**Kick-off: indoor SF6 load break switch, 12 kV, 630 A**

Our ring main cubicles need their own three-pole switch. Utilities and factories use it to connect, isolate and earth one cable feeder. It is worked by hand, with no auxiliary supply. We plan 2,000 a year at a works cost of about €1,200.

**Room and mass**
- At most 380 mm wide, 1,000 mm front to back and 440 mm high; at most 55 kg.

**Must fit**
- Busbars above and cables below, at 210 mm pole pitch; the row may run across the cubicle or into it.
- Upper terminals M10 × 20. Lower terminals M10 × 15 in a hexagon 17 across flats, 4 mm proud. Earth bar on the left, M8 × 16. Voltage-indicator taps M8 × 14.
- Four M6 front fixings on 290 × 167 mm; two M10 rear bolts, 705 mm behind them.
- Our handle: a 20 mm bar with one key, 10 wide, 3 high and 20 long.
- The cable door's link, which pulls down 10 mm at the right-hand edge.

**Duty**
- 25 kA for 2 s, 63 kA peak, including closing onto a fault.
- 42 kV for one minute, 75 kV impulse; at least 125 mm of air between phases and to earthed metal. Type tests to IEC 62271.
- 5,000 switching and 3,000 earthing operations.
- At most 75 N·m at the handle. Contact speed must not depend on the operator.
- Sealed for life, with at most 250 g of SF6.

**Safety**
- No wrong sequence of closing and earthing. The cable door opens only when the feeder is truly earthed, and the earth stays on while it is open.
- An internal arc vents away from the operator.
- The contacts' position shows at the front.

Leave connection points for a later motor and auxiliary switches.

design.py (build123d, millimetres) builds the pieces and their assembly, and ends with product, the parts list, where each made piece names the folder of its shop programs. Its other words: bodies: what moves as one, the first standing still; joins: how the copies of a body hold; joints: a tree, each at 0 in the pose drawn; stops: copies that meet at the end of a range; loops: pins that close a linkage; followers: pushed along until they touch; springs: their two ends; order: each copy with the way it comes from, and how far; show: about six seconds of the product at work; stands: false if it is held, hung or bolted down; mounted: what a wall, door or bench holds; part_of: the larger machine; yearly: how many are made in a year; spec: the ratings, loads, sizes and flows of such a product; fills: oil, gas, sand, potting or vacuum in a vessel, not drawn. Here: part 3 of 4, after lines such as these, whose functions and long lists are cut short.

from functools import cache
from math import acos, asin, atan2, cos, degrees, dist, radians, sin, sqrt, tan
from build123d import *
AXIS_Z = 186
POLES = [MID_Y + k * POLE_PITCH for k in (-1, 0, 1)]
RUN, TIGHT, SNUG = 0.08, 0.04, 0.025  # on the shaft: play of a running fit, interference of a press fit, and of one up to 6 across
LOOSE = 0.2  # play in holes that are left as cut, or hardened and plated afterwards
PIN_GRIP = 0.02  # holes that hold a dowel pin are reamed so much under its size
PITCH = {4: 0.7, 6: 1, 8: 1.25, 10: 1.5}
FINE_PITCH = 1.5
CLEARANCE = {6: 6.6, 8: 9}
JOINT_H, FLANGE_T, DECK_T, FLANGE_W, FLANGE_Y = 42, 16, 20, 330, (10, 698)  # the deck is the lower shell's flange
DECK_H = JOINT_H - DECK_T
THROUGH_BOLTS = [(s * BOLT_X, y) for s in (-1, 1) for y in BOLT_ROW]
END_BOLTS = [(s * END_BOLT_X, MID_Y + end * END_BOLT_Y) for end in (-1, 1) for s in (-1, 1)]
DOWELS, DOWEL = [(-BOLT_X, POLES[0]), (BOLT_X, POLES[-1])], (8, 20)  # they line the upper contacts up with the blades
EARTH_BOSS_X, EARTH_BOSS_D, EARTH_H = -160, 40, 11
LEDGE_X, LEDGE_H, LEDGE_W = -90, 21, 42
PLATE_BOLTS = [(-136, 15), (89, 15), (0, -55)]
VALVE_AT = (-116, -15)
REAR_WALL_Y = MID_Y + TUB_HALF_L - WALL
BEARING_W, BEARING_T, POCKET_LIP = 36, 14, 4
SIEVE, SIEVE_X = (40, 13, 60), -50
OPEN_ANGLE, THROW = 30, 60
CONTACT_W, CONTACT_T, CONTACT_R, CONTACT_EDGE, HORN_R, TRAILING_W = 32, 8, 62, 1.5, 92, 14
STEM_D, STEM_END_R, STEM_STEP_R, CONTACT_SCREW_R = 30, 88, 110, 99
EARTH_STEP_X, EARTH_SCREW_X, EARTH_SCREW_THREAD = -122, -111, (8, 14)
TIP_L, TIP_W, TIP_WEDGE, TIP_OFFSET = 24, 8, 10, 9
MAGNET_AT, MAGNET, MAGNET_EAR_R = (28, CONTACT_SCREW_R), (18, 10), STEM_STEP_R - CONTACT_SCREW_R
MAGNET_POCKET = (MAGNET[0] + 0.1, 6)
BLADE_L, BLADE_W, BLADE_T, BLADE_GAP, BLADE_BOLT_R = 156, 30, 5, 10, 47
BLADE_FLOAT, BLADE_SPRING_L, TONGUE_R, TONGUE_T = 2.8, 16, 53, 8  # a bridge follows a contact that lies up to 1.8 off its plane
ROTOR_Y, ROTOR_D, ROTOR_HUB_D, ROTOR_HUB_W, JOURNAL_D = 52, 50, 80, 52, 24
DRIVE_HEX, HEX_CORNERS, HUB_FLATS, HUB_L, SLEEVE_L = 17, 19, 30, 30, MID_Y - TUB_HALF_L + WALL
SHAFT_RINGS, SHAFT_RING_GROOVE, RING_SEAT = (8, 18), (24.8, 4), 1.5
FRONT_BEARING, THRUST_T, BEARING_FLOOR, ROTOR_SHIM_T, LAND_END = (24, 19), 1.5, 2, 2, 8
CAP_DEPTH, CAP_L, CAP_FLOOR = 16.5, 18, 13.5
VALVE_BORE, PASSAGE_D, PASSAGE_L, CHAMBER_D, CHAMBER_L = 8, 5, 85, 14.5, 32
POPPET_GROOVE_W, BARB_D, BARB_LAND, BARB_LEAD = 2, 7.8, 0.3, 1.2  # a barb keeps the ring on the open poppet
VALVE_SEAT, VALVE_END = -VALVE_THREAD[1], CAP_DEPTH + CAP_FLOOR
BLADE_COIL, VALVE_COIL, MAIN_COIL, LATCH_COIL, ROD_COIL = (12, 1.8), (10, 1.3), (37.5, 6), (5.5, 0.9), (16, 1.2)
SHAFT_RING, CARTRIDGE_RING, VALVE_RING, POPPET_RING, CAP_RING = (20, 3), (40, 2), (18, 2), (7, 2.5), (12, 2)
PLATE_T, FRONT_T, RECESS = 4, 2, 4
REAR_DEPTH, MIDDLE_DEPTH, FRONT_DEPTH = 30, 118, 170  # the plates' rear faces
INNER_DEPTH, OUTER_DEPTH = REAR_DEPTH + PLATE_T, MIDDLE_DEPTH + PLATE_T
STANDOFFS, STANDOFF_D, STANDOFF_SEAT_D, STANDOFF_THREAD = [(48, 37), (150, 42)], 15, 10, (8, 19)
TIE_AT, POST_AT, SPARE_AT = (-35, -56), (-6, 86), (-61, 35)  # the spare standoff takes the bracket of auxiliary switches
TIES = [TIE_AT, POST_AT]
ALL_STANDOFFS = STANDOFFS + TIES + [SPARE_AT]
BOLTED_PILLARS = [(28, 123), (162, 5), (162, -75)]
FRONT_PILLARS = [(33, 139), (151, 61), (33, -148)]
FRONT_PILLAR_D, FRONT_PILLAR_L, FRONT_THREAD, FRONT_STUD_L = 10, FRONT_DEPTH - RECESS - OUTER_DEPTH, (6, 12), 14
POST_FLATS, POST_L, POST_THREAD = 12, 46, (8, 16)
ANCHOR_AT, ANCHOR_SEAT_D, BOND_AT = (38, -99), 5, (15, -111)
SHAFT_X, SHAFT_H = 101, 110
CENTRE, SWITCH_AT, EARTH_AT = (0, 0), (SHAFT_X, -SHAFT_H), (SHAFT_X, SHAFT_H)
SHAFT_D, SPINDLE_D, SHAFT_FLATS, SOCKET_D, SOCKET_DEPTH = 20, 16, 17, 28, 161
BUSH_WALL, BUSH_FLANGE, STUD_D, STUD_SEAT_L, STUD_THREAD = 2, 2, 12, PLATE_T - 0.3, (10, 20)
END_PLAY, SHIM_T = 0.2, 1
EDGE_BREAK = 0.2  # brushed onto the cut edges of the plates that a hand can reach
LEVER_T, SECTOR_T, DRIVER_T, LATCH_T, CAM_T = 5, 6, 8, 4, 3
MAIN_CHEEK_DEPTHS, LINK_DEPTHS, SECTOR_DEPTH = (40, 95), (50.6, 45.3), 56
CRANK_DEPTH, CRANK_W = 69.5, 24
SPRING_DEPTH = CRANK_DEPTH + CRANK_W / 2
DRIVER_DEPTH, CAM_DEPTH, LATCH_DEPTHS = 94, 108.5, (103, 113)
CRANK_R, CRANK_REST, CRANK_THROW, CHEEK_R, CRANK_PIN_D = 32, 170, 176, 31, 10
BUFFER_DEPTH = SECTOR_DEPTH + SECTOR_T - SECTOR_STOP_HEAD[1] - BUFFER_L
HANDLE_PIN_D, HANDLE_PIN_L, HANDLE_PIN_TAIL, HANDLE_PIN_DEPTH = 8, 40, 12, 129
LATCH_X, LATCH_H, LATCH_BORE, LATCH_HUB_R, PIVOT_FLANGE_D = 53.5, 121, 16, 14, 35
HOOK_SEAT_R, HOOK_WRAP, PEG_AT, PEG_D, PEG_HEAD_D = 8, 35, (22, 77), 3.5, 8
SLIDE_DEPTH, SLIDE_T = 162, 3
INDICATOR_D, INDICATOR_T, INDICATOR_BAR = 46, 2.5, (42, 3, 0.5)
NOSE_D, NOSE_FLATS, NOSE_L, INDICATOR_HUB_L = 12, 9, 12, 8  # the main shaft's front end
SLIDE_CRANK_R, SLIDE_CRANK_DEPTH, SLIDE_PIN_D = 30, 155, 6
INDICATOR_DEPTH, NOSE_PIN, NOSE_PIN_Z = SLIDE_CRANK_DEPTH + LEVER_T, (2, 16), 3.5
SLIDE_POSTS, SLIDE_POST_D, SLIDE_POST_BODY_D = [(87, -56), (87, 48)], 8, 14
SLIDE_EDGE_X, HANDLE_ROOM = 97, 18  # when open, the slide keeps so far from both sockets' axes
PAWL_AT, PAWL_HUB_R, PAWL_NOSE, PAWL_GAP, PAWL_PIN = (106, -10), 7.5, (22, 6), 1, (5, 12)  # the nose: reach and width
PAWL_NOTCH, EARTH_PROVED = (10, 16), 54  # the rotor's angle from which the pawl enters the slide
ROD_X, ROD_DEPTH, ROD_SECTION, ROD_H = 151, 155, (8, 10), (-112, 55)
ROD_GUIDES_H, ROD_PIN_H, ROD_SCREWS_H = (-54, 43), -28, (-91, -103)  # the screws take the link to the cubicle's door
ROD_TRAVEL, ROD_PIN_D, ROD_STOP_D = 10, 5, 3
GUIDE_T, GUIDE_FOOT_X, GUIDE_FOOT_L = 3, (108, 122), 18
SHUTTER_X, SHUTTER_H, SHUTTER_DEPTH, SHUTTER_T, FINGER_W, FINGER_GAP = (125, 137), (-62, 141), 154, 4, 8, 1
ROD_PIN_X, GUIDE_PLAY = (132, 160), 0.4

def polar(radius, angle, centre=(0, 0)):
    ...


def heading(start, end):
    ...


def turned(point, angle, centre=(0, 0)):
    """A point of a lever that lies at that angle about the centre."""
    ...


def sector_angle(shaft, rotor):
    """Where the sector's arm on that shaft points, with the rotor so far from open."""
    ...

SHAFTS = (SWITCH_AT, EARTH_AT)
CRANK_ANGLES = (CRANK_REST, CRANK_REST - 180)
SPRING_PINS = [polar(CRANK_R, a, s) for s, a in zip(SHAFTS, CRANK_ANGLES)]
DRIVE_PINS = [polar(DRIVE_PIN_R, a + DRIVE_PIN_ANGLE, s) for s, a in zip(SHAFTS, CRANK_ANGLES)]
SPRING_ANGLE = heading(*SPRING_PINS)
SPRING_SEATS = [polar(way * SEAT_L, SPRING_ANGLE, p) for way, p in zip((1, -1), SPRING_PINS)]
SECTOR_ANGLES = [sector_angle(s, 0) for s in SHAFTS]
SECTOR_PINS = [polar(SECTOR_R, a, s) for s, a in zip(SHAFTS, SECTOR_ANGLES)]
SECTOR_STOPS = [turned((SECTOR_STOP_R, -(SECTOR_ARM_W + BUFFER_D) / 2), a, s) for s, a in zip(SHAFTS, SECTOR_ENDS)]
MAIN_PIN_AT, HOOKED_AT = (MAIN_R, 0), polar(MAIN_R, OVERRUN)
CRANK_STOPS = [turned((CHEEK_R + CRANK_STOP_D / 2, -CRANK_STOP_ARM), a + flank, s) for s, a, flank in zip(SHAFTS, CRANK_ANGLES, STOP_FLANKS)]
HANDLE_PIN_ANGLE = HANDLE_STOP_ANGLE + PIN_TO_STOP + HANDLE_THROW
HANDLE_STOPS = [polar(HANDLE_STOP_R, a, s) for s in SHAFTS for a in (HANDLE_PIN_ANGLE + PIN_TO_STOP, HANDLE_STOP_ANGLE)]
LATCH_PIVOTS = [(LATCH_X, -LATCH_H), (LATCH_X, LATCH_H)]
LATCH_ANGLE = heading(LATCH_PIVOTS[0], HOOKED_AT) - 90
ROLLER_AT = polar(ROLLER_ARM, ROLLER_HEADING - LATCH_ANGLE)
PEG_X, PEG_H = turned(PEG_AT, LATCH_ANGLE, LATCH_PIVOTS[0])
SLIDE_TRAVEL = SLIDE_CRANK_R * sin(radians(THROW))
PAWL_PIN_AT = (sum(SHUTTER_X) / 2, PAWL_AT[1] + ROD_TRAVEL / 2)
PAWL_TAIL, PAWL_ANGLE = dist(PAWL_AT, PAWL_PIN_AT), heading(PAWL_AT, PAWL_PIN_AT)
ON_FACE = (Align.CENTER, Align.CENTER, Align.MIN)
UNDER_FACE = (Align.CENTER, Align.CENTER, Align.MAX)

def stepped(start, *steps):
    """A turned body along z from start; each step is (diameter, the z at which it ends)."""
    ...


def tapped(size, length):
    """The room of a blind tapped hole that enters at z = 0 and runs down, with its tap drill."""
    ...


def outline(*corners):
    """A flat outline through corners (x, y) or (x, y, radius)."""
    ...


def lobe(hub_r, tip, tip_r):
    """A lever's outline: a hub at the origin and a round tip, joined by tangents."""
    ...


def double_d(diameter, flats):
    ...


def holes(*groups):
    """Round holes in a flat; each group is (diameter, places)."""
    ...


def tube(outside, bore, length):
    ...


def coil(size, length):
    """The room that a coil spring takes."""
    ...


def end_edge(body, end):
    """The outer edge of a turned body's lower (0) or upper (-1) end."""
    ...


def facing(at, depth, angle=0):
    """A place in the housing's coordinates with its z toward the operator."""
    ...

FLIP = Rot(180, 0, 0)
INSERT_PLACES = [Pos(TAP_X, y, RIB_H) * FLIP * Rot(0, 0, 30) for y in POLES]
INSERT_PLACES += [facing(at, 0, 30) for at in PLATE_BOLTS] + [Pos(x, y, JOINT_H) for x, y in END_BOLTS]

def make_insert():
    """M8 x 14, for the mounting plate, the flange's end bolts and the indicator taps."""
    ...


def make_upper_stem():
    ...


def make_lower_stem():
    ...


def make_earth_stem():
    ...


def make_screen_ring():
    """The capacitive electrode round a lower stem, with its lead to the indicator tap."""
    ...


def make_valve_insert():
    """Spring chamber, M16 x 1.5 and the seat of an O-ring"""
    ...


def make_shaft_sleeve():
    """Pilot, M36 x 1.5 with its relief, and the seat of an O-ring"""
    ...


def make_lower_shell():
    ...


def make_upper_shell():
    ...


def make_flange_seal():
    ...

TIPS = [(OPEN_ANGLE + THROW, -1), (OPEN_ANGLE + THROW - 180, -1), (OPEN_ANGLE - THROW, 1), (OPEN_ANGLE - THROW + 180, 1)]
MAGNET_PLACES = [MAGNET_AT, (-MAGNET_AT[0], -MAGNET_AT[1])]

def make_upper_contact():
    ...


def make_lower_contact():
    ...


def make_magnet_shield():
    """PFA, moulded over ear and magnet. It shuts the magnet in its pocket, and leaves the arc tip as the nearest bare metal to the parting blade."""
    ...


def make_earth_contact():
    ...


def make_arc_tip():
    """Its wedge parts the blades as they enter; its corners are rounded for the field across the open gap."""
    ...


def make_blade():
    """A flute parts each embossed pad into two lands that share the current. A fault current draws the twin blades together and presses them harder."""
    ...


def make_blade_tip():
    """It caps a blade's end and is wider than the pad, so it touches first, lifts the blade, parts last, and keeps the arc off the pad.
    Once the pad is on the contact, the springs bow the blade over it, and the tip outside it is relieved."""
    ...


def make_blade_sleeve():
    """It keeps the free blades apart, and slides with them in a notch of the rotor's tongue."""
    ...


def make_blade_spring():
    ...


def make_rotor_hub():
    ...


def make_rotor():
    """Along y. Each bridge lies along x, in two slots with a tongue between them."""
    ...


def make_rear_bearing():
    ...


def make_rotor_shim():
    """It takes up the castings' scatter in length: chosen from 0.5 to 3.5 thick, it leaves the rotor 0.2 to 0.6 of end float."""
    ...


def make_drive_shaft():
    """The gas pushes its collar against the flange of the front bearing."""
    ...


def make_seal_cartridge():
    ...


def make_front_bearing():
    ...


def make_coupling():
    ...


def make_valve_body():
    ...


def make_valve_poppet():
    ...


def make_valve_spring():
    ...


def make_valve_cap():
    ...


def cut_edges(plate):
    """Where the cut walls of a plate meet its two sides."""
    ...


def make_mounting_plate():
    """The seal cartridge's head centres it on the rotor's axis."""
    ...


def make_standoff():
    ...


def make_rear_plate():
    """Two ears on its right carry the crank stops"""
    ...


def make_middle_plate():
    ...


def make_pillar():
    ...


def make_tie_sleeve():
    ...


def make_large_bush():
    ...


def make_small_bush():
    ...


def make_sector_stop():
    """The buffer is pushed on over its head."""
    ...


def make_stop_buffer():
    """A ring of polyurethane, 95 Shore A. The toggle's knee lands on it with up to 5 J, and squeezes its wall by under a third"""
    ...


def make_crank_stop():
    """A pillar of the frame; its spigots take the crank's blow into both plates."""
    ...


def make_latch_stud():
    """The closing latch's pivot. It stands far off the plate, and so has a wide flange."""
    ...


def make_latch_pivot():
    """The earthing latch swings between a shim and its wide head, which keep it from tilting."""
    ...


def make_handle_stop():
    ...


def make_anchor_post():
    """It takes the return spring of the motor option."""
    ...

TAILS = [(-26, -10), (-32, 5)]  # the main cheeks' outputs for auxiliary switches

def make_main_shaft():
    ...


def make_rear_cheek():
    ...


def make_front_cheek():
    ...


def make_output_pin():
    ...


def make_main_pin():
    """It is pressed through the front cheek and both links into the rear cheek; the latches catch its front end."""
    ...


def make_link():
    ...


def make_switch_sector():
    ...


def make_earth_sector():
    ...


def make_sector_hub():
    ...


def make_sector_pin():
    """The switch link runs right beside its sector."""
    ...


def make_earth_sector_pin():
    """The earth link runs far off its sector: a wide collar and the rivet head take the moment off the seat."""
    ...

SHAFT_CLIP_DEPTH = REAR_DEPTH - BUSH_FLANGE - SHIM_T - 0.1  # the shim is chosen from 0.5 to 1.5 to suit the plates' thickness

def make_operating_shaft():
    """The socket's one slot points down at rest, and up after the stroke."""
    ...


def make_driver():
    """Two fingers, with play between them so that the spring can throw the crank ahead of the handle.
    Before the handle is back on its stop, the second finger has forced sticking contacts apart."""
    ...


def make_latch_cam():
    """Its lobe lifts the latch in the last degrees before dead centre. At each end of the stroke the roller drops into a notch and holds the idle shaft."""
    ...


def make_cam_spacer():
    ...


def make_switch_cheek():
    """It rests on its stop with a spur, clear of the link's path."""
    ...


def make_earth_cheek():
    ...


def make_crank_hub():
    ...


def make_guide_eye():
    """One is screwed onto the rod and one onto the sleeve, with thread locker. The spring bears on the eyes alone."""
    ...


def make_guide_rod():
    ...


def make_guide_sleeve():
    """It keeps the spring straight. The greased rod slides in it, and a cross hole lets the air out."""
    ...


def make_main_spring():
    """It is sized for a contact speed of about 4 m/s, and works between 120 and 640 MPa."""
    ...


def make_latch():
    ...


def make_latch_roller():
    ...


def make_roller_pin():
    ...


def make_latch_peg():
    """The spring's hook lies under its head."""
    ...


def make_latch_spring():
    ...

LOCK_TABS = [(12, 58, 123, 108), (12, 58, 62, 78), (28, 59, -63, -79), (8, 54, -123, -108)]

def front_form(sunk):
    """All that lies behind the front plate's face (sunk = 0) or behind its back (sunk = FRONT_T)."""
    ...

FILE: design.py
def front_outline():
    upper, lower, third, fourth = LOCK_TABS
    with BuildSketch() as flat:
        add(outline(
            (-47, 147, 3), (-47, -41, 2), (-36, -43, 2), (-36, -58, 2), (-28, -58, 2), (-28, -41, 1),
            (third[0], -41, 1), (third[0], third[3], 1), (third[1], third[3], 1), (third[1], -52, 1), (76, -52, 1), (76, -126, 1),
            (fourth[1], -126, 1), (fourth[1], fourth[3], 1), (fourth[0], fourth[3], 1), (fourth[0], -158, 2), (86, -158, 2), (86, -133, 4),
            (122, -133, 3), (122, -78, 1), (112, -78, 1), (112, -71, 1), (122, -71, 1), (122, 47, 2), (166, 47, 3), (166, 147, 3),
            (106, 147, 1), (106, 143, 1), (88, 143, 1), (88, 147, 1),
        ))
        add(outline(
            (-1, 128, 1), (-1, 98, 2), (-16, 98, 1), (-16, 60, 1), (lower[0], 60, 1), (lower[0], lower[3], 1), (lower[1], lower[3], 1), (lower[1], 60, 1),
            (78, 60, 1), (78, 128, 1), (upper[1], 128, 1), (upper[1], upper[3], 1), (upper[0], upper[3], 1), (upper[0], 128, 1),
        ), mode=Mode.SUBTRACT)
        with Locations(*SHAFTS, (SHAFT_X, 66)):
            RectangleRounded(11, 34, 1, mode=Mode.SUBTRACT)
        with Locations((-38, 127), (-38, 60), (-38, -7), (161, 138)):
            SlotOverall(9, 3, rotation=90, mode=Mode.SUBTRACT)
        with Locations((106, -30)):
            RectangleRounded(8, 17, 1, mode=Mode.SUBTRACT)
        with Locations(polar(25, OPEN_ANGLE)):
            SlotOverall(9, 3, rotation=OPEN_ANGLE, mode=Mode.SUBTRACT)
        add(holes(
            (50, [CENTRE]), (22, SHAFTS), (19, [(SHAFT_X, 66)]), (20, [(SHAFT_X, 13)]), (16, [(43, 0)]), (CLEARANCE[6], FRONT_PILLARS),
            (4.5, [(125, 124), (125, 81), (SHAFT_X, -47)]), (4, [(125, 61), (SHAFT_X, -66), (33, -56)]),
            (3, [(125, 105), (116, -3), (93, -8), (46, 114), (38, 72), (44, -73), (36, -113), (15, -150)]),
        ), mode=Mode.SUBTRACT)
    return flat.sketch


def make_front_plate():
    with BuildPart() as plate:
        add(front_form(0))
        add(front_form(FRONT_T), mode=Mode.SUBTRACT)
        extrude(front_outline(), amount=10, both=True, mode=Mode.INTERSECT)
        chamfer(cut_edges(plate), EDGE_BREAK)
    return plate.part


def make_front_pillar():
    size, length = FRONT_THREAD
    with BuildPart() as pillar:
        add(stepped(-FRONT_STUD_L, (size, 0), (FRONT_PILLAR_D, FRONT_PILLAR_L)))
        chamfer(end_edge(pillar, 0), 0.7)
        chamfer(end_edge(pillar, -1), 0.3)
        with Locations((0, 0, FRONT_PILLAR_L)):
            add(tapped(size, length), mode=Mode.SUBTRACT)
    return pillar.part


def make_fascia_post():
    """It is the nut of the upper tie, and carries the cubicle's fascia on M6."""
    with BuildPart() as post:
        add(hexagon(POST_FLATS, POST_L))
        with Locations(FLIP):
            add(tapped(*POST_THREAD), mode=Mode.SUBTRACT)
        with Locations((0, 0, POST_L)):
            add(tapped(*FRONT_THREAD), mode=Mode.SUBTRACT)
    return post.part


def indicator_moulding():
    length, width, depth = INDICATOR_BAR
    end, side = length / 2, width / 2
    with BuildPart() as disc:
        with Locations((0, 0, INDICATOR_HUB_L)):
            Cone(INDICATOR_D / 2, INDICATOR_D / 2 - 0.1, INDICATOR_T, align=ON_FACE)
        with BuildSketch(Plane((0, 0, INDICATOR_HUB_L), x_dir=(1, 0, 0), z_dir=(0, 0, -1))):
            RectangleRounded(NOSE_FLATS + 3, NOSE_D + 3, 4)
        extrude(amount=INDICATOR_HUB_L, taper=1)
        fillet(disc.faces().filter_by(Plane.XY).sort_by(Axis.Z)[1].inner_wires().edges(), 0.8)
        with BuildPart(mode=Mode.PRIVATE) as flats:
            with BuildSketch():
                Rectangle(NOSE_FLATS - RUN - TIGHT, 2 * NOSE_D)
            extrude(amount=INDICATOR_HUB_L, taper=0.6)
            fillet(flats.edges().group_by(Axis.Z)[-1].filter_by(Axis.Y), 0.6)
        with BuildPart(mode=Mode.SUBTRACT) as socket:
            with BuildSketch():
                Circle((NOSE_D - RUN - TIGHT) / 2)
            extrude(amount=INDICATOR_HUB_L, taper=0.6)
            fillet(socket.edges().group_by(Axis.Z)[-1], 0.6)
            add(flats.part, mode=Mode.INTERSECT)
        with BuildPart(mode=Mode.SUBTRACT) as bar:  # the sunk bar lies as the bridges do
            with BuildSketch(Plane.XY.offset(INDICATOR_HUB_L + INDICATOR_T - depth)) as mark:
                corners = [(-end, -side - 4), (width - end, -side - 4), (width - end, -side), (end, -side), (end, side), (-end, side)]
                add(outline(*corners), rotation=OPEN_ANGLE)
                fillet(mark.vertices(), 0.6)
            extrude(amount=depth, taper=-2)
            fillet(bar.edges().group_by(Axis.Z)[0], 0.4)
    return disc.part


def make_indicator():
    """It is pinned to the main shaft, and keeps the slide crank on."""
    with BuildPart() as disc:
        add(indicator_moulding())
        with Locations(Pos(0, 0, NOSE_PIN_Z) * Rot(90, 0, 0)):
            Hole(NOSE_PIN[0] / 2)
    return disc.part


def make_slide_crank():
    with BuildPart() as crank:
        with BuildSketch():
            add(lobe(12, (SLIDE_CRANK_R, 0), 8))
            add(double_d(NOSE_D, NOSE_FLATS), mode=Mode.SUBTRACT)
            add(holes((SLIDE_PIN_D - PIN_GRIP, [(SLIDE_CRANK_R, 0)])), mode=Mode.SUBTRACT)
        extrude(amount=LEVER_T)
    return crank.part


def make_interlock_slide():
    """Raised, its upper lug covers the earth socket; lowered, its lower lug covers the switch socket.
    The notch in its edge comes before the door pawl only when the blades lie fully on the earth contacts."""
    edge, beside, lug = SLIDE_EDGE_X, SHAFT_X - HANDLE_ROOM, SHAFT_H - HANDLE_ROOM
    sill = PAWL_AT[1] - PAWL_NOSE[0] + SLIDE_CRANK_R * sin(radians(EARTH_PROVED))
    floor, roof = edge - PAWL_NOTCH[0], sill + PAWL_NOTCH[1]
    with BuildPart() as slide:
        with BuildSketch():
            add(outline(
                (76, 126, 2), (76, 80, 20), (66, 56, 10), (66, 22, 8), (9, 10, 4), (9, -10, 4), (67, -22, 8), (67, -62, 30), (56, -104, 10), (63, -132, 3),
                (beside, -132, 3), (beside, -lug, 6), (106, -lug, 2), (106, -80, 2), (edge, -80, 2),
                (edge, sill, 0.5), (floor, sill, 1.5), (floor, roof, 1.5), (edge, roof, 1),
                (edge, 80, 2), (106, 80, 2), (106, lug, 2), (beside, lug, 6), (beside, 126, 2),
            ))
            with Locations(*SLIDE_POSTS):
                SlotCenterToCenter(2 * SLIDE_TRAVEL, SLIDE_POST_D + 0.2, rotation=90, mode=Mode.SUBTRACT)
            nearest = SLIDE_CRANK_R * cos(radians(THROW))
            SlotCenterPoint(((nearest + SLIDE_CRANK_R) / 2, 0), (SLIDE_CRANK_R, 0), SLIDE_PIN_D + 0.2, mode=Mode.SUBTRACT)
        extrude(amount=SLIDE_T)
    return slide.part

def make_slide_post():
    clip = SLIDE_DEPTH + SLIDE_T + END_PLAY
    with BuildPart() as post:
        add(stepped(
            MIDDLE_DEPTH, (SLIDE_POST_D + TIGHT, OUTER_DEPTH), (SLIDE_POST_BODY_D, SLIDE_DEPTH - 0.1),
            (SLIDE_POST_D, clip), (6, clip + 0.8), (SLIDE_POST_D, clip + 2.5),
        ))
        chamfer([end_edge(post, 0), end_edge(post, -1)], 0.4)
    return post.part


ROD_STOP_H = ROD_GUIDES_H[0] - GUIDE_T - ROD_STOP_D / 2


def make_door_rod():
    """The cable door's link must draw it down to free the door, and holds it down while the door is off."""
    with BuildPart() as rod:
        with Locations((0, 0, ROD_H[0])):
            Box(*ROD_SECTION, ROD_H[1] - ROD_H[0], align=ON_FACE)
        with BuildSketch(Plane.YZ):
            add(holes((ROD_PIN_D - PIN_GRIP, [(0, ROD_PIN_H)]), (ROD_STOP_D - PIN_GRIP, [(0, ROD_STOP_H)]), (4, [(0, h) for h in ROD_SCREWS_H])))
        extrude(amount=ROD_SECTION[0], both=True, mode=Mode.SUBTRACT)
    return rod.part


def make_socket_shutter():
    """It rides on the door rod's pin. Its finger stands on the earth socket, and so keeps the door shut until the slot is up at EARTH;
    lowered, it fills the slot, locks the shaft and bars the handle until the door is back"""
    (left, right), (foot, top) = SHUTTER_X, SHUTTER_H
    tip, shoulder = SHAFT_H + SOCKET_D / 2 + FINGER_GAP, ROD_GUIDES_H[1] + ROD_TRAVEL
    near, far = SHAFT_X + FINGER_W / 2, SHAFT_X - FINGER_W / 2
    with BuildPart() as shutter:
        with BuildSketch():
            add(outline(
                (left, foot, 2), (right, foot, 2), (right, shoulder), (right + 3, shoulder, 1), (right, top, 12),
                (far, top, 3), (far, tip, 1), (near, tip, 1), (near, tip + ROD_TRAVEL, 1), (left, tip + 2, 4),
            ))
            with Locations((ROD_PIN_X[0] - 0.5, ROD_PIN_H)):
                Rectangle(right - left, ROD_PIN_D + LOOSE, align=(Align.MIN, Align.CENTER), mode=Mode.SUBTRACT)
            add(holes((PAWL_PIN[0] - PIN_GRIP, [PAWL_PIN_AT])), mode=Mode.SUBTRACT)
        extrude(amount=SHUTTER_T)
    return shutter.part


def make_door_pawl():
    """The shutter's pin swings its nose against the slide. Wherever the handle stands, the door rod is barred until the rotor itself is at EARTH"""
    (reach, width), tip = PAWL_NOSE, SLIDE_EDGE_X + PAWL_GAP - PAWL_AT[0]
    with BuildPart() as pawl:
        with BuildSketch():
            add(lobe(PAWL_HUB_R, polar(PAWL_TAIL, PAWL_ANGLE), 6.5))
            add(outline((6, 0), (-4, 0), (-4, width - reach, 1.5), (tip, width - reach, 1), (tip, -reach, 0.5), (4, -reach, 4)))
            SlotCenterPoint(polar(PAWL_TAIL - 0.5, PAWL_ANGLE), polar(PAWL_TAIL + 0.5, PAWL_ANGLE), PAWL_PIN[0] + LOOSE, mode=Mode.SUBTRACT)
            Circle((SLIDE_POST_D + LOOSE) / 2, mode=Mode.SUBTRACT)
        extrude(amount=SLIDE_T)
    return pawl.part


def make_pawl_stud():
    """It stands on the back of the front plate"""
    foot, clip = FRONT_DEPTH - SLIDE_DEPTH - SLIDE_T - 0.1, FRONT_DEPTH - SLIDE_DEPTH + END_PLAY
    with BuildPart() as piece:
        add(stepped(0, (SLIDE_POST_BODY_D, foot), (SLIDE_POST_D, clip), (6, clip + 0.8), (SLIDE_POST_D, clip + 2.5)))
        chamfer([end_edge(piece, 0), end_edge(piece, -1)], 0.4)
    return piece.part


def guide_shelf():
    """The flat of a rod guide, about the rod's axis."""
    left = GUIDE_FOOT_X[0] - ROD_X
    with BuildSketch() as shelf:
        add(outline((left, -9), (10, -9, 2), (10, 9, 2), (left, 9, 2)))
        Rectangle(ROD_SECTION[0] + GUIDE_PLAY, ROD_SECTION[1] + GUIDE_PLAY, mode=Mode.SUBTRACT)
        with Locations((sum(SHUTTER_X) / 2 - ROD_X, ROD_DEPTH - SHUTTER_DEPTH - SHUTTER_T / 2)):
            Rectangle(SHUTTER_X[1] - SHUTTER_X[0] + GUIDE_PLAY, SHUTTER_T + GUIDE_PLAY, mode=Mode.SUBTRACT)
    return shelf.sketch


def make_rod_guide():
    """Its origin lies on the rod's axis, in its top face; the foot is spot-welded behind the front plate."""
    back = ROD_DEPTH - FRONT_DEPTH
    with BuildPart() as guide:
        with BuildSketch(Plane.YZ.offset(GUIDE_FOOT_X[0] - ROD_X)):
            add(outline(
                (back, -GUIDE_FOOT_L), (back + GUIDE_T, -GUIDE_FOOT_L), (back + GUIDE_T, -GUIDE_T, GUIDE_T), (0, -GUIDE_T), (0, 0), (back, 0, 2 * GUIDE_T),
            ))
        extrude(amount=GUIDE_FOOT_X[1] - GUIDE_FOOT_X[0])
        extrude(guide_shelf(), amount=-GUIDE_T)
    return guide.part


def make_rod_spring():
    return coil(ROD_COIL, ROD_PIN_H - ROD_PIN_D / 2 - ROD_GUIDES_H[0])


# ---------------------------------------------------------------- Standard parts

SPANNER, NUT_H = {6: 10, 8: 13, 10: 16}, {6: 5.2, 8: 6.8, 10: 8.4}
WASHER_T, CONICAL_T, LOCK_T = 1.6, 2, 2


def hexagon(flats, height):
    """A hexagon on z = 0 with its corners chamfered."""
    corner = flats / 2 / cos(radians(30)) + 0.1
    drop = (corner - flats / 2) * tan(radians(30))
    with BuildPart() as piece:
        with BuildSketch():
            RegularPolygon(flats / 2, 6, major_radius=False)
        extrude(amount=height)
        with BuildSketch(Plane.XZ):
            Polygon((0, 0), (flats / 2 - 0.1, 0), (corner, drop), (corner, height - drop), (flats / 2 - 0.1, height), (0, height), align=None)
        revolve(axis=Axis.Z, mode=Mode.INTERSECT)
    return piece.part


def make_hex_bolt(length):
    """ISO 4017 M8."""
    with BuildPart() as bolt:
        add(hexagon(SPANNER[8], 5.3))
        Cylinder(8 / 2, length, align=UNDER_FACE)
    return bolt.part


def make_nut(size):
    """ISO 4032."""
    with BuildPart() as nut:
        add(hexagon(SPANNER[size], NUT_H[size]))
        Hole(size / 2)
    return nut.part


def make_lock_nut(size):
    """ISO 7040."""
    with BuildPart() as nut:
        add(hexagon(SPANNER[size], NUT_H[size]))
        with Locations((0, 0, NUT_H[size])):
            Cone(0.47 * SPANNER[size], 0.4 * SPANNER[size], 0.3 * size, align=ON_FACE)
        Hole(size / 2)
    return nut.part


def make_conical_washer():
    """DIN 6796 for M8, drawn flat as it is when tight."""
    return tube(18, 8.4, CONICAL_T)


def make_lock_washer():
    """DIN 127 B for M8, drawn flat as it is when tight."""
    with BuildPart() as ring:
        add(tube(14.8, 8.1, LOCK_T))
        Box(10, 0.8, LOCK_T, align=(Align.MIN, Align.CENTER, Align.MIN), mode=Mode.SUBTRACT)
    return ring.part


def make_washer(size):
    """ISO 7089."""
    return tube(*{6: (12, 6.4, WASHER_T), 8: (16, 8.4, WASHER_T), 10: (20, 10.5, 2)}[size])


def make_shim(bore):
    """DIN 988."""
    return tube({16: 22, 20: 28}[bore], bore, SHIM_T)


def make_cap_screw(size, length):
    """ISO 4762."""
    head, key = {6: (10, 5), 8: (13, 6)}[size]
    with BuildPart() as screw:
        add(stepped(-length, (size, 0), (head, size)))
        with BuildSketch(Plane.XY.offset(size)):
            RegularPolygon(key / 2, 6, major_radius=False)
        extrude(amount=-0.55 * size, mode=Mode.SUBTRACT)
    return screw.part


def make_button_screw(length):
    """ISO 7380 M8."""
    with BuildPart() as screw:
        with BuildSketch(Plane.XZ):
            add(outline((0, -length), (4, -length), (4, 0), (7, 0), (7, 1.6, 2), (2.9, 4.4), (0, 4.4)))
        revolve(axis=Axis.Z)
        with BuildSketch(Plane.XY.offset(4.4)):
            RegularPolygon(5 / 2, 6, major_radius=False)
        extrude(amount=-2.6, mode=Mode.SUBTRACT)
    return screw.part


def make_pan_screw(size, length):
    """ISO 7045."""
    height = {4: 3.1, 6: 4.6}[size]
    with BuildPart() as screw:
        add(stepped(-length, (size, 0), (2 * size, height)))
        fillet(end_edge(screw, -1), 0.55 * height)
        with BuildSketch(Plane.XY.offset(height)):
            Rectangle(size, size / 5)
            Rectangle(size / 5, size)
        extrude(amount=-height / 2, mode=Mode.SUBTRACT)
    return screw.part


def make_pin(diameter, length):
    """ISO 2338 and ISO 8734; also a disc magnet."""
    with BuildPart() as pin:
        Cylinder(diameter / 2, length, align=ON_FACE)
        chamfer(pin.edges().filter_by(GeomType.CIRCLE), min(diameter / 10, length / 20))
    return pin.part


def make_threaded_rod(size, length):
    with BuildPart() as rod:
        Cylinder(size / 2, length, align=UNDER_FACE)
    return rod.part


def make_e_clip(groove):
    """DIN 6799, open toward +x."""
    outside, thickness = {6: (12, 0.7), 8: (16, 1), 12: (23, 1.3)}[groove]
    with BuildPart() as clip:
        add(tube(outside, groove, thickness))
        Box(outside, 0.85 * groove, thickness, align=(Align.MIN, Align.CENTER, Align.MIN), mode=Mode.SUBTRACT)
    return clip.part


def make_o_ring(bore, cord):
    with BuildPart() as ring:
        Torus((bore + cord) / 2, cord / 2)
    return ring.part


def make_adsorbent():
    with BuildPart() as pack:
        Box(*SIEVE)
        fillet(pack.edges(), 2)
    return pack.part


# ---------------------------------------------------------------- Places


def housed(x=0, y=0, h=0):
    return Pos(x, y, AXIS_Z + h)


def forward(at, depth=0, angle=0):
    return housed() * facing(at, depth, angle)


def backward(at, depth, angle=0):
    return forward(at, depth, angle) * FLIP


def tip_place(y, angle, side):
    start = turned((CONTACT_R, side * TIP_OFFSET), angle)
    return forward(start, -y, angle) if side > 0 else backward(start, -y, angle)


LAPS = [forward((0, s * CONTACT_SCREW_R), CONTACT_T / 2 - y) for s in (1, -1) for y in POLES]
LAPS += [housed(EARTH_SCREW_X, y, LEDGE_H + CONTACT_T) for y in POLES]
BLADE_BOLTS = [forward(polar(s * BLADE_BOLT_R, OPEN_ANGLE), -y, OPEN_ANGLE) for y in POLES for s in (-1, 1)]
BLADE_FACE = BLADE_GAP / 2 + BLADE_T
BLADES = [forward(CENTRE, -y, OPEN_ANGLE) * side * Pos(0, 0, -BLADE_FACE) for side in (FLIP, Pos()) for y in POLES]
BLADE_GRIP = BLADE_FACE + BLADE_SPRING_L + WASHER_T
FLANGE_TOPS = [housed(x, y, JOINT_H + FLANGE_T) for x, y in THROUGH_BOLTS]
FLANGE_UNDERSIDES = [housed(x, y, DECK_H) * FLIP for x, y in THROUGH_BOLTS]
END_TOPS = [housed(x, y, JOINT_H + FLANGE_T) for x, y in END_BOLTS]
PILLAR_ENDS = [face(at, depth) for face, depth in ((forward, OUTER_DEPTH), (backward, REAR_DEPTH)) for at in BOLTED_PILLARS + CRANK_STOPS]
STUD_ENDS = [forward(at, OUTER_DEPTH) for at in LATCH_PIVOTS]
PLATE_SEATS = [forward(at, PLATE_T) for at in PLATE_BOLTS]
CHEEK_DEPTHS = (CRANK_DEPTH, CRANK_DEPTH + CRANK_W - LEVER_T)
LATCHES = [forward(LATCH_PIVOTS[0], LATCH_DEPTHS[0], LATCH_ANGLE), backward(LATCH_PIVOTS[1], LATCH_DEPTHS[1] + LATCH_T, -LATCH_ANGLE)]
FRONT_PILLAR_ENDS = [backward(at, MIDDLE_DEPTH) for at in FRONT_PILLARS]
ON_WASHER, ON_LOCK = Pos(0, 0, WASHER_T), Pos(0, 0, WASHER_T + LOCK_T)
ALONG_LEVER = Rot(0, 90, 90)  # lays a turned piece's z along a lever's x, and its y along the shafts
HANDLE_PINS = [forward(at, HANDLE_PIN_DEPTH, HANDLE_PIN_ANGLE) * ALONG_LEVER * Pos(0, 0, -HANDLE_PIN_TAIL) for at in SHAFTS]
LOWER_EYE, UPPER_EYE = (forward(at, SPRING_DEPTH, SPRING_ANGLE + turn) * ALONG_LEVER for at, turn in zip(SPRING_PINS, (0, 180)))
ROD = housed(ROD_X, -ROD_DEPTH)


if __name__ == "__main__":
    def placed(piece, places):
        return [place * piece for place in places]

    washer, lock_washer = make_washer(8), make_lock_washer()
    assembly = Compound(children=[
        housed() * make_lower_shell(),  # Lower shell-1
        housed() * make_upper_shell(),  # Upper shell-1
        housed() * make_flange_seal(),  # Flange seal-1
        *placed(make_upper_stem(), [housed(0, y) for y in POLES]),  # Upper stem
        *placed(make_lower_stem(), [housed(0, y) * Rot(0, 180, 0) for y in POLES]),  # Lower stem
        *placed(make_earth_stem(), [housed(0, y, EARTH_H) for y in POLES]),  # Earth stem
        *placed(make_screen_ring(), [housed(0, y) for y in POLES]),  # Screen ring
        *placed(make_insert(), [housed() * place for place in INSERT_PLACES]),  # Insert
        forward(VALVE_AT) * make_valve_insert(),  # Valve insert-1
        forward(CENTRE) * make_shaft_sleeve(),  # Shaft sleeve-1
        *placed(make_pin(*DOWEL), [housed(x, y, JOINT_H - DOWEL[1] / 2 - 0.2) for x, y in DOWELS]),  # Flange dowel
        *placed(washer, FLANGE_TOPS + END_TOPS + FLANGE_UNDERSIDES),  # Flange washer
        *placed(lock_washer, [place * ON_WASHER for place in FLANGE_TOPS + END_TOPS + PLATE_SEATS]),  # Lock washer
        *placed(make_hex_bolt(55), [place * ON_LOCK for place in FLANGE_TOPS]),  # Flange bolt
        *placed(make_hex_bolt(30), [place * ON_LOCK for place in END_TOPS]),  # End bolt
        *placed(make_nut(8), [place * ON_WASHER for place in FLANGE_UNDERSIDES]),  # Flange nut
        housed(SIEVE_X, REAR_WALL_Y - BEARING_T / 2, JOINT_H - 0.3 - SIEVE[2] / 2) * make_adsorbent(),  # Adsorbent-1

        *placed(make_upper_contact(), [forward(CENTRE, -y - CONTACT_T / 2) for y in POLES]),  # Upper contact
        *placed(make_lower_contact(), [forward(CENTRE, -y - CONTACT_T / 2) for y in POLES]),  # Lower contact
        *placed(make_earth_contact(), [forward(CENTRE, -y) for y in POLES]),  # Earth contact
        *placed(make_arc_tip(), [tip_place(y, *tip) for tip in TIPS for y in POLES]),  # Arc tip
        *placed(make_pin(*MAGNET), [forward(at, CONTACT_T / 2 - MAGNET_POCKET[1] - y) for at in MAGNET_PLACES for y in POLES]),  # Arc magnet
        *placed(make_magnet_shield(), [forward(at, -y, turn) for at, turn in zip(MAGNET_PLACES, (0, 180)) for y in POLES]),  # Magnet shield
        *placed(make_conical_washer(), LAPS),  # Contact washer
        *placed(make_cap_screw(8, 20), [place * Pos(0, 0, CONICAL_T) for place in LAPS]),  # Contact screw

        housed() * Rot(0, -OPEN_ANGLE, 0) * make_rotor(),  # Rotor-1
        forward(CENTRE, -ROTOR_Y, OPEN_ANGLE) * make_rotor_hub(),  # Rotor hub-1
        *placed(make_blade(), BLADES),  # Blade
        *placed(make_blade_tip(), [place * Rot(0, 0, end) for place in BLADES for end in (0, 180)]),  # Blade tip
        *placed(make_blade_sleeve(), BLADE_BOLTS),  # Blade sleeve
        *placed(make_blade_spring(), [place * side * Pos(0, 0, BLADE_FACE) for side in (Pos(), FLIP) for place in BLADE_BOLTS]),  # Blade spring
        *placed(make_washer(6), [place * side * Pos(0, 0, BLADE_GRIP - WASHER_T) for side in (Pos(), FLIP) for place in BLADE_BOLTS]),  # Blade washer
        *placed(make_cap_screw(6, 65), [place * Pos(0, 0, BLADE_GRIP) for place in BLADE_BOLTS]),  # Blade bolt
        *placed(make_lock_nut(6), [place * FLIP * Pos(0, 0, BLADE_GRIP) for place in BLADE_BOLTS]),  # Blade nut
        forward(CENTRE, -REAR_WALL_Y) * make_rear_bearing(),  # Rear bearing-1
        forward(CENTRE, BEARING_FLOOR - REAR_WALL_Y) * make_rotor_shim(),  # Rotor shim-1
        forward(CENTRE, -SLEEVE_L) * make_front_bearing(),  # Front bearing-1
        forward(CENTRE, 0, OPEN_ANGLE) * make_drive_shaft(),  # Drive shaft-1
        forward(CENTRE) * make_seal_cartridge(),  # Seal cartridge-1
        *placed(make_o_ring(*SHAFT_RING), [forward(CENTRE, -y) for y in SHAFT_RINGS]),  # Shaft ring
        forward(CENTRE, -RING_SEAT / 2) * make_o_ring(*CARTRIDGE_RING),  # Cartridge ring-1
        forward(CENTRE, LAND_END + END_PLAY, OPEN_ANGLE) * make_coupling(),  # Coupling-1

        forward(VALVE_AT) * make_valve_body(),  # Valve body-1
        forward(VALVE_AT) * make_valve_poppet(),  # Valve poppet-1
        forward(VALVE_AT, -CHAMBER_L) * make_valve_spring(),  # Valve spring-1
        forward(VALVE_AT, CAP_DEPTH) * make_valve_cap(),  # Valve cap-1
        forward(VALVE_AT, -RING_SEAT / 2) * make_o_ring(*VALVE_RING),  # Valve ring-1
        forward(VALVE_AT, VALVE_SEAT - POPPET_GROOVE_W / 2) * make_o_ring(*POPPET_RING),  # Poppet ring-1
        forward(VALVE_AT, CAP_DEPTH + CAP_FLOOR + RING_SEAT / 2) * make_o_ring(*CAP_RING),  # Cap ring-1

        forward(CENTRE) * make_mounting_plate(),  # Mounting plate-1
        *placed(make_standoff(), [forward(at) for at in ALL_STANDOFFS]),  # Standoff
        *placed(washer, PLATE_SEATS),  # Plate washer
        *placed(make_hex_bolt(18), [place * ON_LOCK for place in PLATE_SEATS]),  # Plate bolt
        forward(CENTRE, REAR_DEPTH) * make_rear_plate(),  # Rear plate-1
        forward(CENTRE, MIDDLE_DEPTH) * make_middle_plate(),  # Middle plate-1
        *placed(make_pillar(), [forward(at, INNER_DEPTH) for at in BOLTED_PILLARS]),  # Pillar
        *placed(washer, PILLAR_ENDS),  # Pillar washer
        *placed(lock_washer, [place * ON_WASHER for place in (*PILLAR_ENDS, forward(TIE_AT, OUTER_DEPTH))]),  # Pillar lock washer
        *placed(make_hex_bolt(20), [place * ON_LOCK for place in PILLAR_ENDS]),  # Pillar bolt
        *placed(make_button_screw(16), [forward(at, INNER_DEPTH) for at in STANDOFFS]),  # Fixing screw
        *placed(make_tie_sleeve(), [forward(at, INNER_DEPTH) for at in TIES]),  # Tie sleeve
        forward(TIE_AT, OUTER_DEPTH) * washer,  # Tie washer-1
        forward(TIE_AT, OUTER_DEPTH) * ON_LOCK * make_hex_bolt(110),  # Tie bolt-1
        forward(POST_AT, OUTER_DEPTH + 13) * make_threaded_rod(8, 120),  # Post stud-1
        forward(POST_AT, OUTER_DEPTH) * make_fascia_post(),  # Fascia post-1
        forward(BOND_AT, OUTER_DEPTH) * washer,  # Bonding washer-1
        forward(BOND_AT, OUTER_DEPTH) * ON_WASHER * make_hex_bolt(16),  # Bonding bolt-1
        backward(BOND_AT, MIDDLE_DEPTH) * make_nut(8),  # Bonding nut-1
        forward(ANCHOR_AT, OUTER_DEPTH) * make_anchor_post(),  # Anchor post-1
        *placed(make_large_bush(), [*(forward(at, MIDDLE_DEPTH) for at in (*SHAFTS, CENTRE)), backward(CENTRE, INNER_DEPTH)]),  # Large bush
        *placed(make_small_bush(), [backward(at, INNER_DEPTH) for at in SHAFTS]),  # Small bush
        *placed(make_sector_stop(), [forward(at, INNER_DEPTH) for at in SECTOR_STOPS]),  # Sector stop
        *placed(make_stop_buffer(), [forward(at, BUFFER_DEPTH) for at in SECTOR_STOPS]),  # Stop buffer
        *placed(make_crank_stop(), [forward(at, INNER_DEPTH) for at in CRANK_STOPS]),  # Crank stop
        backward(LATCH_PIVOTS[0], MIDDLE_DEPTH) * make_latch_stud(),  # Latch stud-1
        backward(LATCH_PIVOTS[1], MIDDLE_DEPTH) * make_latch_pivot(),  # Latch pivot-1
        backward(LATCH_PIVOTS[1], MIDDLE_DEPTH) * make_shim(LATCH_BORE),  # Latch shim-1
        *placed(make_washer(10), STUD_ENDS),  # Stud washer
        *placed(make_lock_nut(10), [place * Pos(0, 0, 2) for place in STUD_ENDS]),  # Stud nut
        *placed(make_handle_stop(), [forward(at, OUTER_DEPTH) for at in HANDLE_STOPS]),  # Handle stop

        forward(CENTRE) * make_main_shaft(),  # Main shaft-1
        *placed(make_shim(SHAFT_D), [backward(CENTRE, MIDDLE_DEPTH), forward(CENTRE, INNER_DEPTH)]),  # Main shim
        forward(CENTRE, MAIN_CHEEK_DEPTHS[0]) * make_rear_cheek(),  # Rear cheek-1
        forward(CENTRE, MAIN_CHEEK_DEPTHS[1]) * make_front_cheek(),  # Front cheek-1
        forward(TAILS[0], MAIN_CHEEK_DEPTHS[0]) * make_output_pin(),  # Output pin-1
        forward(MAIN_PIN_AT) * make_main_pin(),  # Main pin-1
        *placed(make_link(), [forward(MAIN_PIN_AT, depth, heading(MAIN_PIN_AT, at)) for at, depth in zip(SECTOR_PINS, LINK_DEPTHS)]),  # Link
        forward(SWITCH_AT, SECTOR_DEPTH, SECTOR_ANGLES[0]) * make_switch_sector(),  # Switch sector-1
        forward(EARTH_AT, SECTOR_DEPTH, SECTOR_ANGLES[1]) * make_earth_sector(),  # Earth sector-1
        *placed(make_sector_hub(), [forward(at) for at in SHAFTS]),  # Sector hub
        forward(SECTOR_PINS[0]) * make_sector_pin(),  # Sector pin-1
        forward(SECTOR_PINS[1]) * make_earth_sector_pin(),  # Earth sector pin-1
        *placed(make_e_clip(8), [backward(at, depth - 0.25) for at, depth in zip(SECTOR_PINS, LINK_DEPTHS)]),  # Link clip

        *placed(make_operating_shaft(), [forward(at) for at in SHAFTS]),  # Operating shaft
        *placed(make_e_clip(12), [backward(at, SHAFT_CLIP_DEPTH) for at in SHAFTS]),  # Shaft clip
        *placed(make_shim(SPINDLE_D), [backward(at, REAR_DEPTH - BUSH_FLANGE) for at in SHAFTS]),  # Shaft shim
        *placed(make_pin(HANDLE_PIN_D, HANDLE_PIN_L), HANDLE_PINS),  # Handle pin
        *placed(make_driver(), [forward(at, DRIVER_DEPTH, angle - CRANK_REST) for at, angle in zip(SHAFTS, CRANK_ANGLES)]),  # Driver
        *placed(make_latch_cam(), [forward(SWITCH_AT, CAM_DEPTH), backward(EARTH_AT, CAM_DEPTH + CAM_T)]),  # Latch cam
        *placed(make_cam_spacer(), [forward(at, depth) for depth in (CAM_DEPTH + CAM_T, DRIVER_DEPTH + DRIVER_T) for at in SHAFTS]),  # Cam spacer
        *placed(make_crank_hub(), [forward(at, CRANK_DEPTH) for at in SHAFTS]),  # Crank hub
        *placed(make_switch_cheek(), [forward(SWITCH_AT, depth, CRANK_ANGLES[0]) for depth in CHEEK_DEPTHS]),  # Switch cheek
        *placed(make_earth_cheek(), [forward(EARTH_AT, depth, CRANK_ANGLES[1]) for depth in CHEEK_DEPTHS]),  # Earth cheek
        *placed(make_pin(CRANK_PIN_D, CRANK_W), [forward(at, CRANK_DEPTH) for at in SPRING_PINS]),  # Crank pin
        *placed(make_pin(CRANK_PIN_D, 45), [forward(at, SECTOR_DEPTH + 0.3) for at in DRIVE_PINS]),  # Drive pin
        *placed(make_guide_eye(), [LOWER_EYE, UPPER_EYE]),  # Guide eye
        LOWER_EYE * make_guide_rod(),  # Guide rod-1
        UPPER_EYE * make_guide_sleeve(),  # Guide sleeve-1
        forward(SPRING_SEATS[0], SPRING_DEPTH, SPRING_ANGLE) * ALONG_LEVER * make_main_spring(),  # Main spring-1
        *placed(make_latch(), LATCHES),  # Latch
        *placed(make_roller_pin(), [place * Pos(*ROLLER_AT) for place in LATCHES]),  # Roller pin
        *placed(make_latch_roller(), [place * Pos(*ROLLER_AT, LATCH_T + END_PLAY / 2) for place in LATCHES]),  # Latch roller
        *placed(make_latch_peg(), [place * Pos(*PEG_AT) for place in LATCHES]),  # Latch peg
        backward(LATCH_PIVOTS[0], LATCH_DEPTHS[0] - END_PLAY) * make_e_clip(12),  # Latch clip-1
        housed(PEG_X, -CAM_DEPTH - CAM_T / 2, PEG_H + PEG_D / 2) * make_latch_spring(),  # Latch spring-1

        forward(CENTRE, FRONT_DEPTH) * make_front_plate(),  # Front plate-1
        *placed(make_front_pillar(), [forward(at, OUTER_DEPTH) for at in FRONT_PILLARS]),  # Front pillar
        *placed(make_washer(6), FRONT_PILLAR_ENDS),  # Front washer
        *placed(make_lock_nut(6), [place * ON_WASHER for place in FRONT_PILLAR_ENDS]),  # Front nut
        *placed(make_pan_screw(6, 12), [forward(at, FRONT_DEPTH + FRONT_T - RECESS) for at in FRONT_PILLARS]),  # Front screw
        forward(CENTRE, INDICATOR_DEPTH) * make_indicator(),  # Indicator-1
        housed(0, -INDICATOR_DEPTH - NOSE_PIN_Z, -NOSE_PIN[1] / 2) * make_pin(*NOSE_PIN),  # Indicator pin-1
        forward(CENTRE, SLIDE_CRANK_DEPTH) * make_slide_crank(),  # Slide crank-1
        forward((SLIDE_CRANK_R, 0), SLIDE_CRANK_DEPTH) * make_pin(SLIDE_PIN_D, 12),  # Slide pin-1

        forward(CENTRE, SLIDE_DEPTH) * make_interlock_slide(),  # Interlock slide-1
        *placed(make_slide_post(), [forward(at) for at in SLIDE_POSTS]),  # Slide post
        *placed(make_e_clip(6), [forward(at, SLIDE_DEPTH + SLIDE_T + 0.25) for at in SLIDE_POSTS]),  # Slide clip
        ROD * make_door_rod(),  # Door rod-1
        forward(CENTRE, SHUTTER_DEPTH) * make_socket_shutter(),  # Socket shutter-1
        forward(PAWL_PIN_AT, SHUTTER_DEPTH) * make_pin(*PAWL_PIN),  # Pawl pin-1
        forward(PAWL_AT, SLIDE_DEPTH) * make_door_pawl(),  # Door pawl-1
        backward(PAWL_AT, FRONT_DEPTH) * make_pawl_stud(),  # Pawl stud-1
        backward(PAWL_AT, SLIDE_DEPTH - 0.25) * make_e_clip(6),  # Pawl clip-1
        *placed(make_rod_guide(), [ROD * Pos(0, 0, h) for h in ROD_GUIDES_H]),  # Rod guide
        ROD * Pos(0, 0, ROD_GUIDES_H[0]) * make_rod_spring(),  # Rod spring-1
        housed(ROD_PIN_X[0], -ROD_DEPTH, ROD_PIN_H) * Rot(0, 90, 0) * make_pin(ROD_PIN_D, ROD_PIN_X[1] - ROD_PIN_X[0]),  # Rod pin-1
        ROD * Pos(8, 0, ROD_STOP_H) * Rot(0, -90, 0) * make_pin(ROD_STOP_D, 16),  # Rod stop pin-1
        *placed(make_pan_screw(4, 8), [ROD * Pos(-ROD_SECTION[0] / 2, 0, h) * Rot(0, -90, 0) for h in ROD_SCREWS_H]),  # Rod screw
    ])


# ---------------------------------------------------------------- Product

FRONT, REAR, UP, DOWN, LEFT, RIGHT = [0, -1, 0], [0, 1, 0], [0, 0, 1], [0, 0, -1], [-1, 0, 0], [1, 0, 0]
SIDES = ("switch", "earth")
GAS_BAR = 0.4
EPOXY, YELLOW_ZINC, GREY_ZINC, BLACK, SILVER = "#7d0f1c plastic", "#85853a zinc steel", "zinc steel", "black paint", "silver"


def point(at, depth):
    return [at[0], -depth, AXIS_Z + at[1]]


def way(angle):
    return [cos(radians(angle)), 0, sin(radians(angle))]


def sector_turn(k, rotor):
    return SECTOR_ANGLES[k] - sector_angle(SHAFTS[k], rotor)


def copies(name, last, first=1):
    return [f"{name}-{k}" for k in range(first, last + 1)]


def thread(male, d, start, end, pitch=None):
    """start and end are points, or heights on the piece's z axis."""
    start, end = ([0, 0, p] if isinstance(p, (int, float)) else list(p) for p in (start, end))
    return {"male": male, "d": d, "pitch": pitch or PITCH[d], "from": start, "to": end}


def tap(sizes, z=0, x=0, along=DOWN):
    """A tapped hole of that size and length, from its mouth inward."""
    size, length = sizes
    return thread(False, size, (x, 0, z), Vector(x, 0, z) + Vector(along) * length)


def fine(male, sizes, start):
    """A fine thread that begins so far below z = 0."""
    size, length = sizes
    return thread(male, size, -start, -length, FINE_PITCH)


def put(names, side=None, travel=60, **more):
    step = {"put": [names] if isinstance(names, str) else names, **more}
    return {**step, "from": side, "travel": travel} if side else step


def group(name, *steps):
    return {"group": name, "steps": list(steps)}


MADE = [  # material, finish, pieces
    ("cast epoxy", EPOXY, ["Lower shell", "Upper shell", "Rotor"]),
    ("rubber EPDM", "black rubber", ["Flange seal"]),
    ("rubber PU", "black rubber", ["Stop buffer"]),
    ("copper ETP", SILVER, ["Upper stem", "Lower stem", "Earth stem"]),
    ("copper ETP", SILVER, ["Upper contact", "Lower contact", "Earth contact", "Blade"]),  # the blades' strip is hard-rolled
    ("tungsten-copper contact", SILVER, ["Arc tip", "Blade tip"]),
    ("brass C260", "brass", ["Screen ring"]),
    ("brass C360", "brass", ["Insert", "Valve insert", "Shaft sleeve", "Seal cartridge", "Blade sleeve", "Valve body", "Valve poppet", "Valve cap"]),
    ("bronze CuAl10", "bronze", ["Large bush", "Small bush", "Sector hub", "Crank hub"]),
    ("acetal (POM)", "white plastic", ["Front bearing", "Rear bearing", "Rotor shim"]),
    ("PFA", "white plastic", ["Magnet shield"]),
    ("PA6", "black plastic", ["Indicator"]),
    ("spring steel", "blackened steel", ["Main spring"]),
    ("stainless steel 304", "stainless steel", ["Blade spring", "Valve spring", "Latch spring", "Rod spring"]),
    ("mild steel S235", BLACK, ["Mounting plate", "Standoff"]),
    ("mild steel S235", YELLOW_ZINC, ["Tie sleeve", "Slide crank", "Socket shutter", "Latch peg"]),
    ("mild steel S235", GREY_ZINC, ["Door rod"]),
    ("steel DC01", "#aea6a4 zinc steel", ["Front plate"]),
    ("structural steel S355", "#aea6a4 zinc steel", ["Rod guide", "Pawl stud", "Door pawl"]),
    ("steel DC01", "#c6c8a4 zinc steel", ["Interlock slide"]),
    ("structural steel S355", YELLOW_ZINC, [
        "Rear plate", "Middle plate", "Rear cheek", "Front cheek", "Link", "Switch cheek", "Earth cheek",
        "Sector stop", "Crank stop", "Handle stop", "Roller pin",
    ]),
    ("steel C45", YELLOW_ZINC, ["Switch sector", "Earth sector", "Driver", "Latch cam", "Latch", "Guide eye"]),
    ("steel C45", "steel", ["Rotor hub"]),
    ("steel C45", "blackened steel", ["Guide rod"]),
    ("free-cutting steel 11SMnPb30", "blackened steel", ["Guide sleeve"]),
    ("alloy steel 42CrMo4", YELLOW_ZINC, ["Operating shaft", "Main shaft", "Coupling", "Latch stud", "Latch pivot"]),
    ("alloy steel 42CrMo4", "chrome", ["Drive shaft"]),
    ("alloy steel 42CrMo4", "blackened steel", ["Main pin", "Sector pin", "Earth sector pin", "Latch roller"]),
    ("free-cutting steel 11SMnPb30", YELLOW_ZINC, [
        "Pillar", "Front pillar", "Anchor post", "Output pin", "Cam spacer", "Slide post",
    ]),
    ("free-cutting steel 11SMnPb30", GREY_ZINC, ["Fascia post"]),
]

# Fixing screws, front screws and the post stud go in with thread locker, and the mechanism's bushes, pins, cams and slides
# with a low-temperature lithium grease; neither is listed
BOUGHT = {
    "Flange bolt": "ISO4017 M8x55", "End bolt": "ISO4017 M8x30", "Flange nut": "ISO4032 M8", "Flange washer": "ISO7089 M8",
    "Flange dowel": "ISO2338 8x20", "Contact screw": "ISO4762 M8x20", "Arc magnet": "MAGNET 18x10",  # the magnet is samarium-cobalt, magnetised after moulding
    "Blade bolt": "ISO4762 M6x65", "Blade nut": "ISO7040 M6", "Blade washer": "ISO7089 M6",
    "Shaft ring": "ORING 20x3", "Cartridge ring": "ORING 40x2", "Valve ring": "ORING 18x2", "Poppet ring": "ORING 7x2.5", "Cap ring": "ORING 12x2",
    "Plate bolt": "ISO4017 M8x18", "Plate washer": "ISO7089 M8", "Pillar bolt": "ISO4017 M8x20", "Pillar washer": "ISO7089 M8",
    "Fixing screw": "ISO7380 M8x16", "Tie bolt": "ISO4017 M8x110", "Tie washer": "ISO7089 M8", "Post stud": "ROD M8x120",
    "Bonding bolt": "ISO4017 M8x16", "Bonding washer": "ISO7089 M8", "Bonding nut": "ISO4032 M8",
    "Front nut": "ISO7040 M6", "Front washer": "ISO7089 M6", "Stud nut": "ISO7040 M10", "Stud washer": "ISO7089 M10",
    "Link clip": "DIN6799 8", "Shaft clip": "DIN6799 12", "Latch clip": "DIN6799 12", "Slide clip": "DIN6799 6", "Pawl clip": "DIN6799 6",
    "Crank pin": "ISO2338 10x24", "Slide pin": "ISO2338 6x12", "Indicator pin": "ISO2338 2x16", "Pawl pin": "ISO2338 5x12",
    "Rod pin": "ISO2338 5x28", "Rod stop pin": "ISO2338 3x16", "Front screw": "ISO7045 M6x12", "Rod screw": "ISO7045 M4x8",
}
BRIGHT_YELLOW, YELLOW_FASTENERS = "#c4b26a zinc steel", ("Flange", "End", "Plate", "Bonding", "Rod screw")
RIVETS, LINK_PINS = ("Roller pin", "Latch peg"), ("Sector pin", "Earth sector pin")
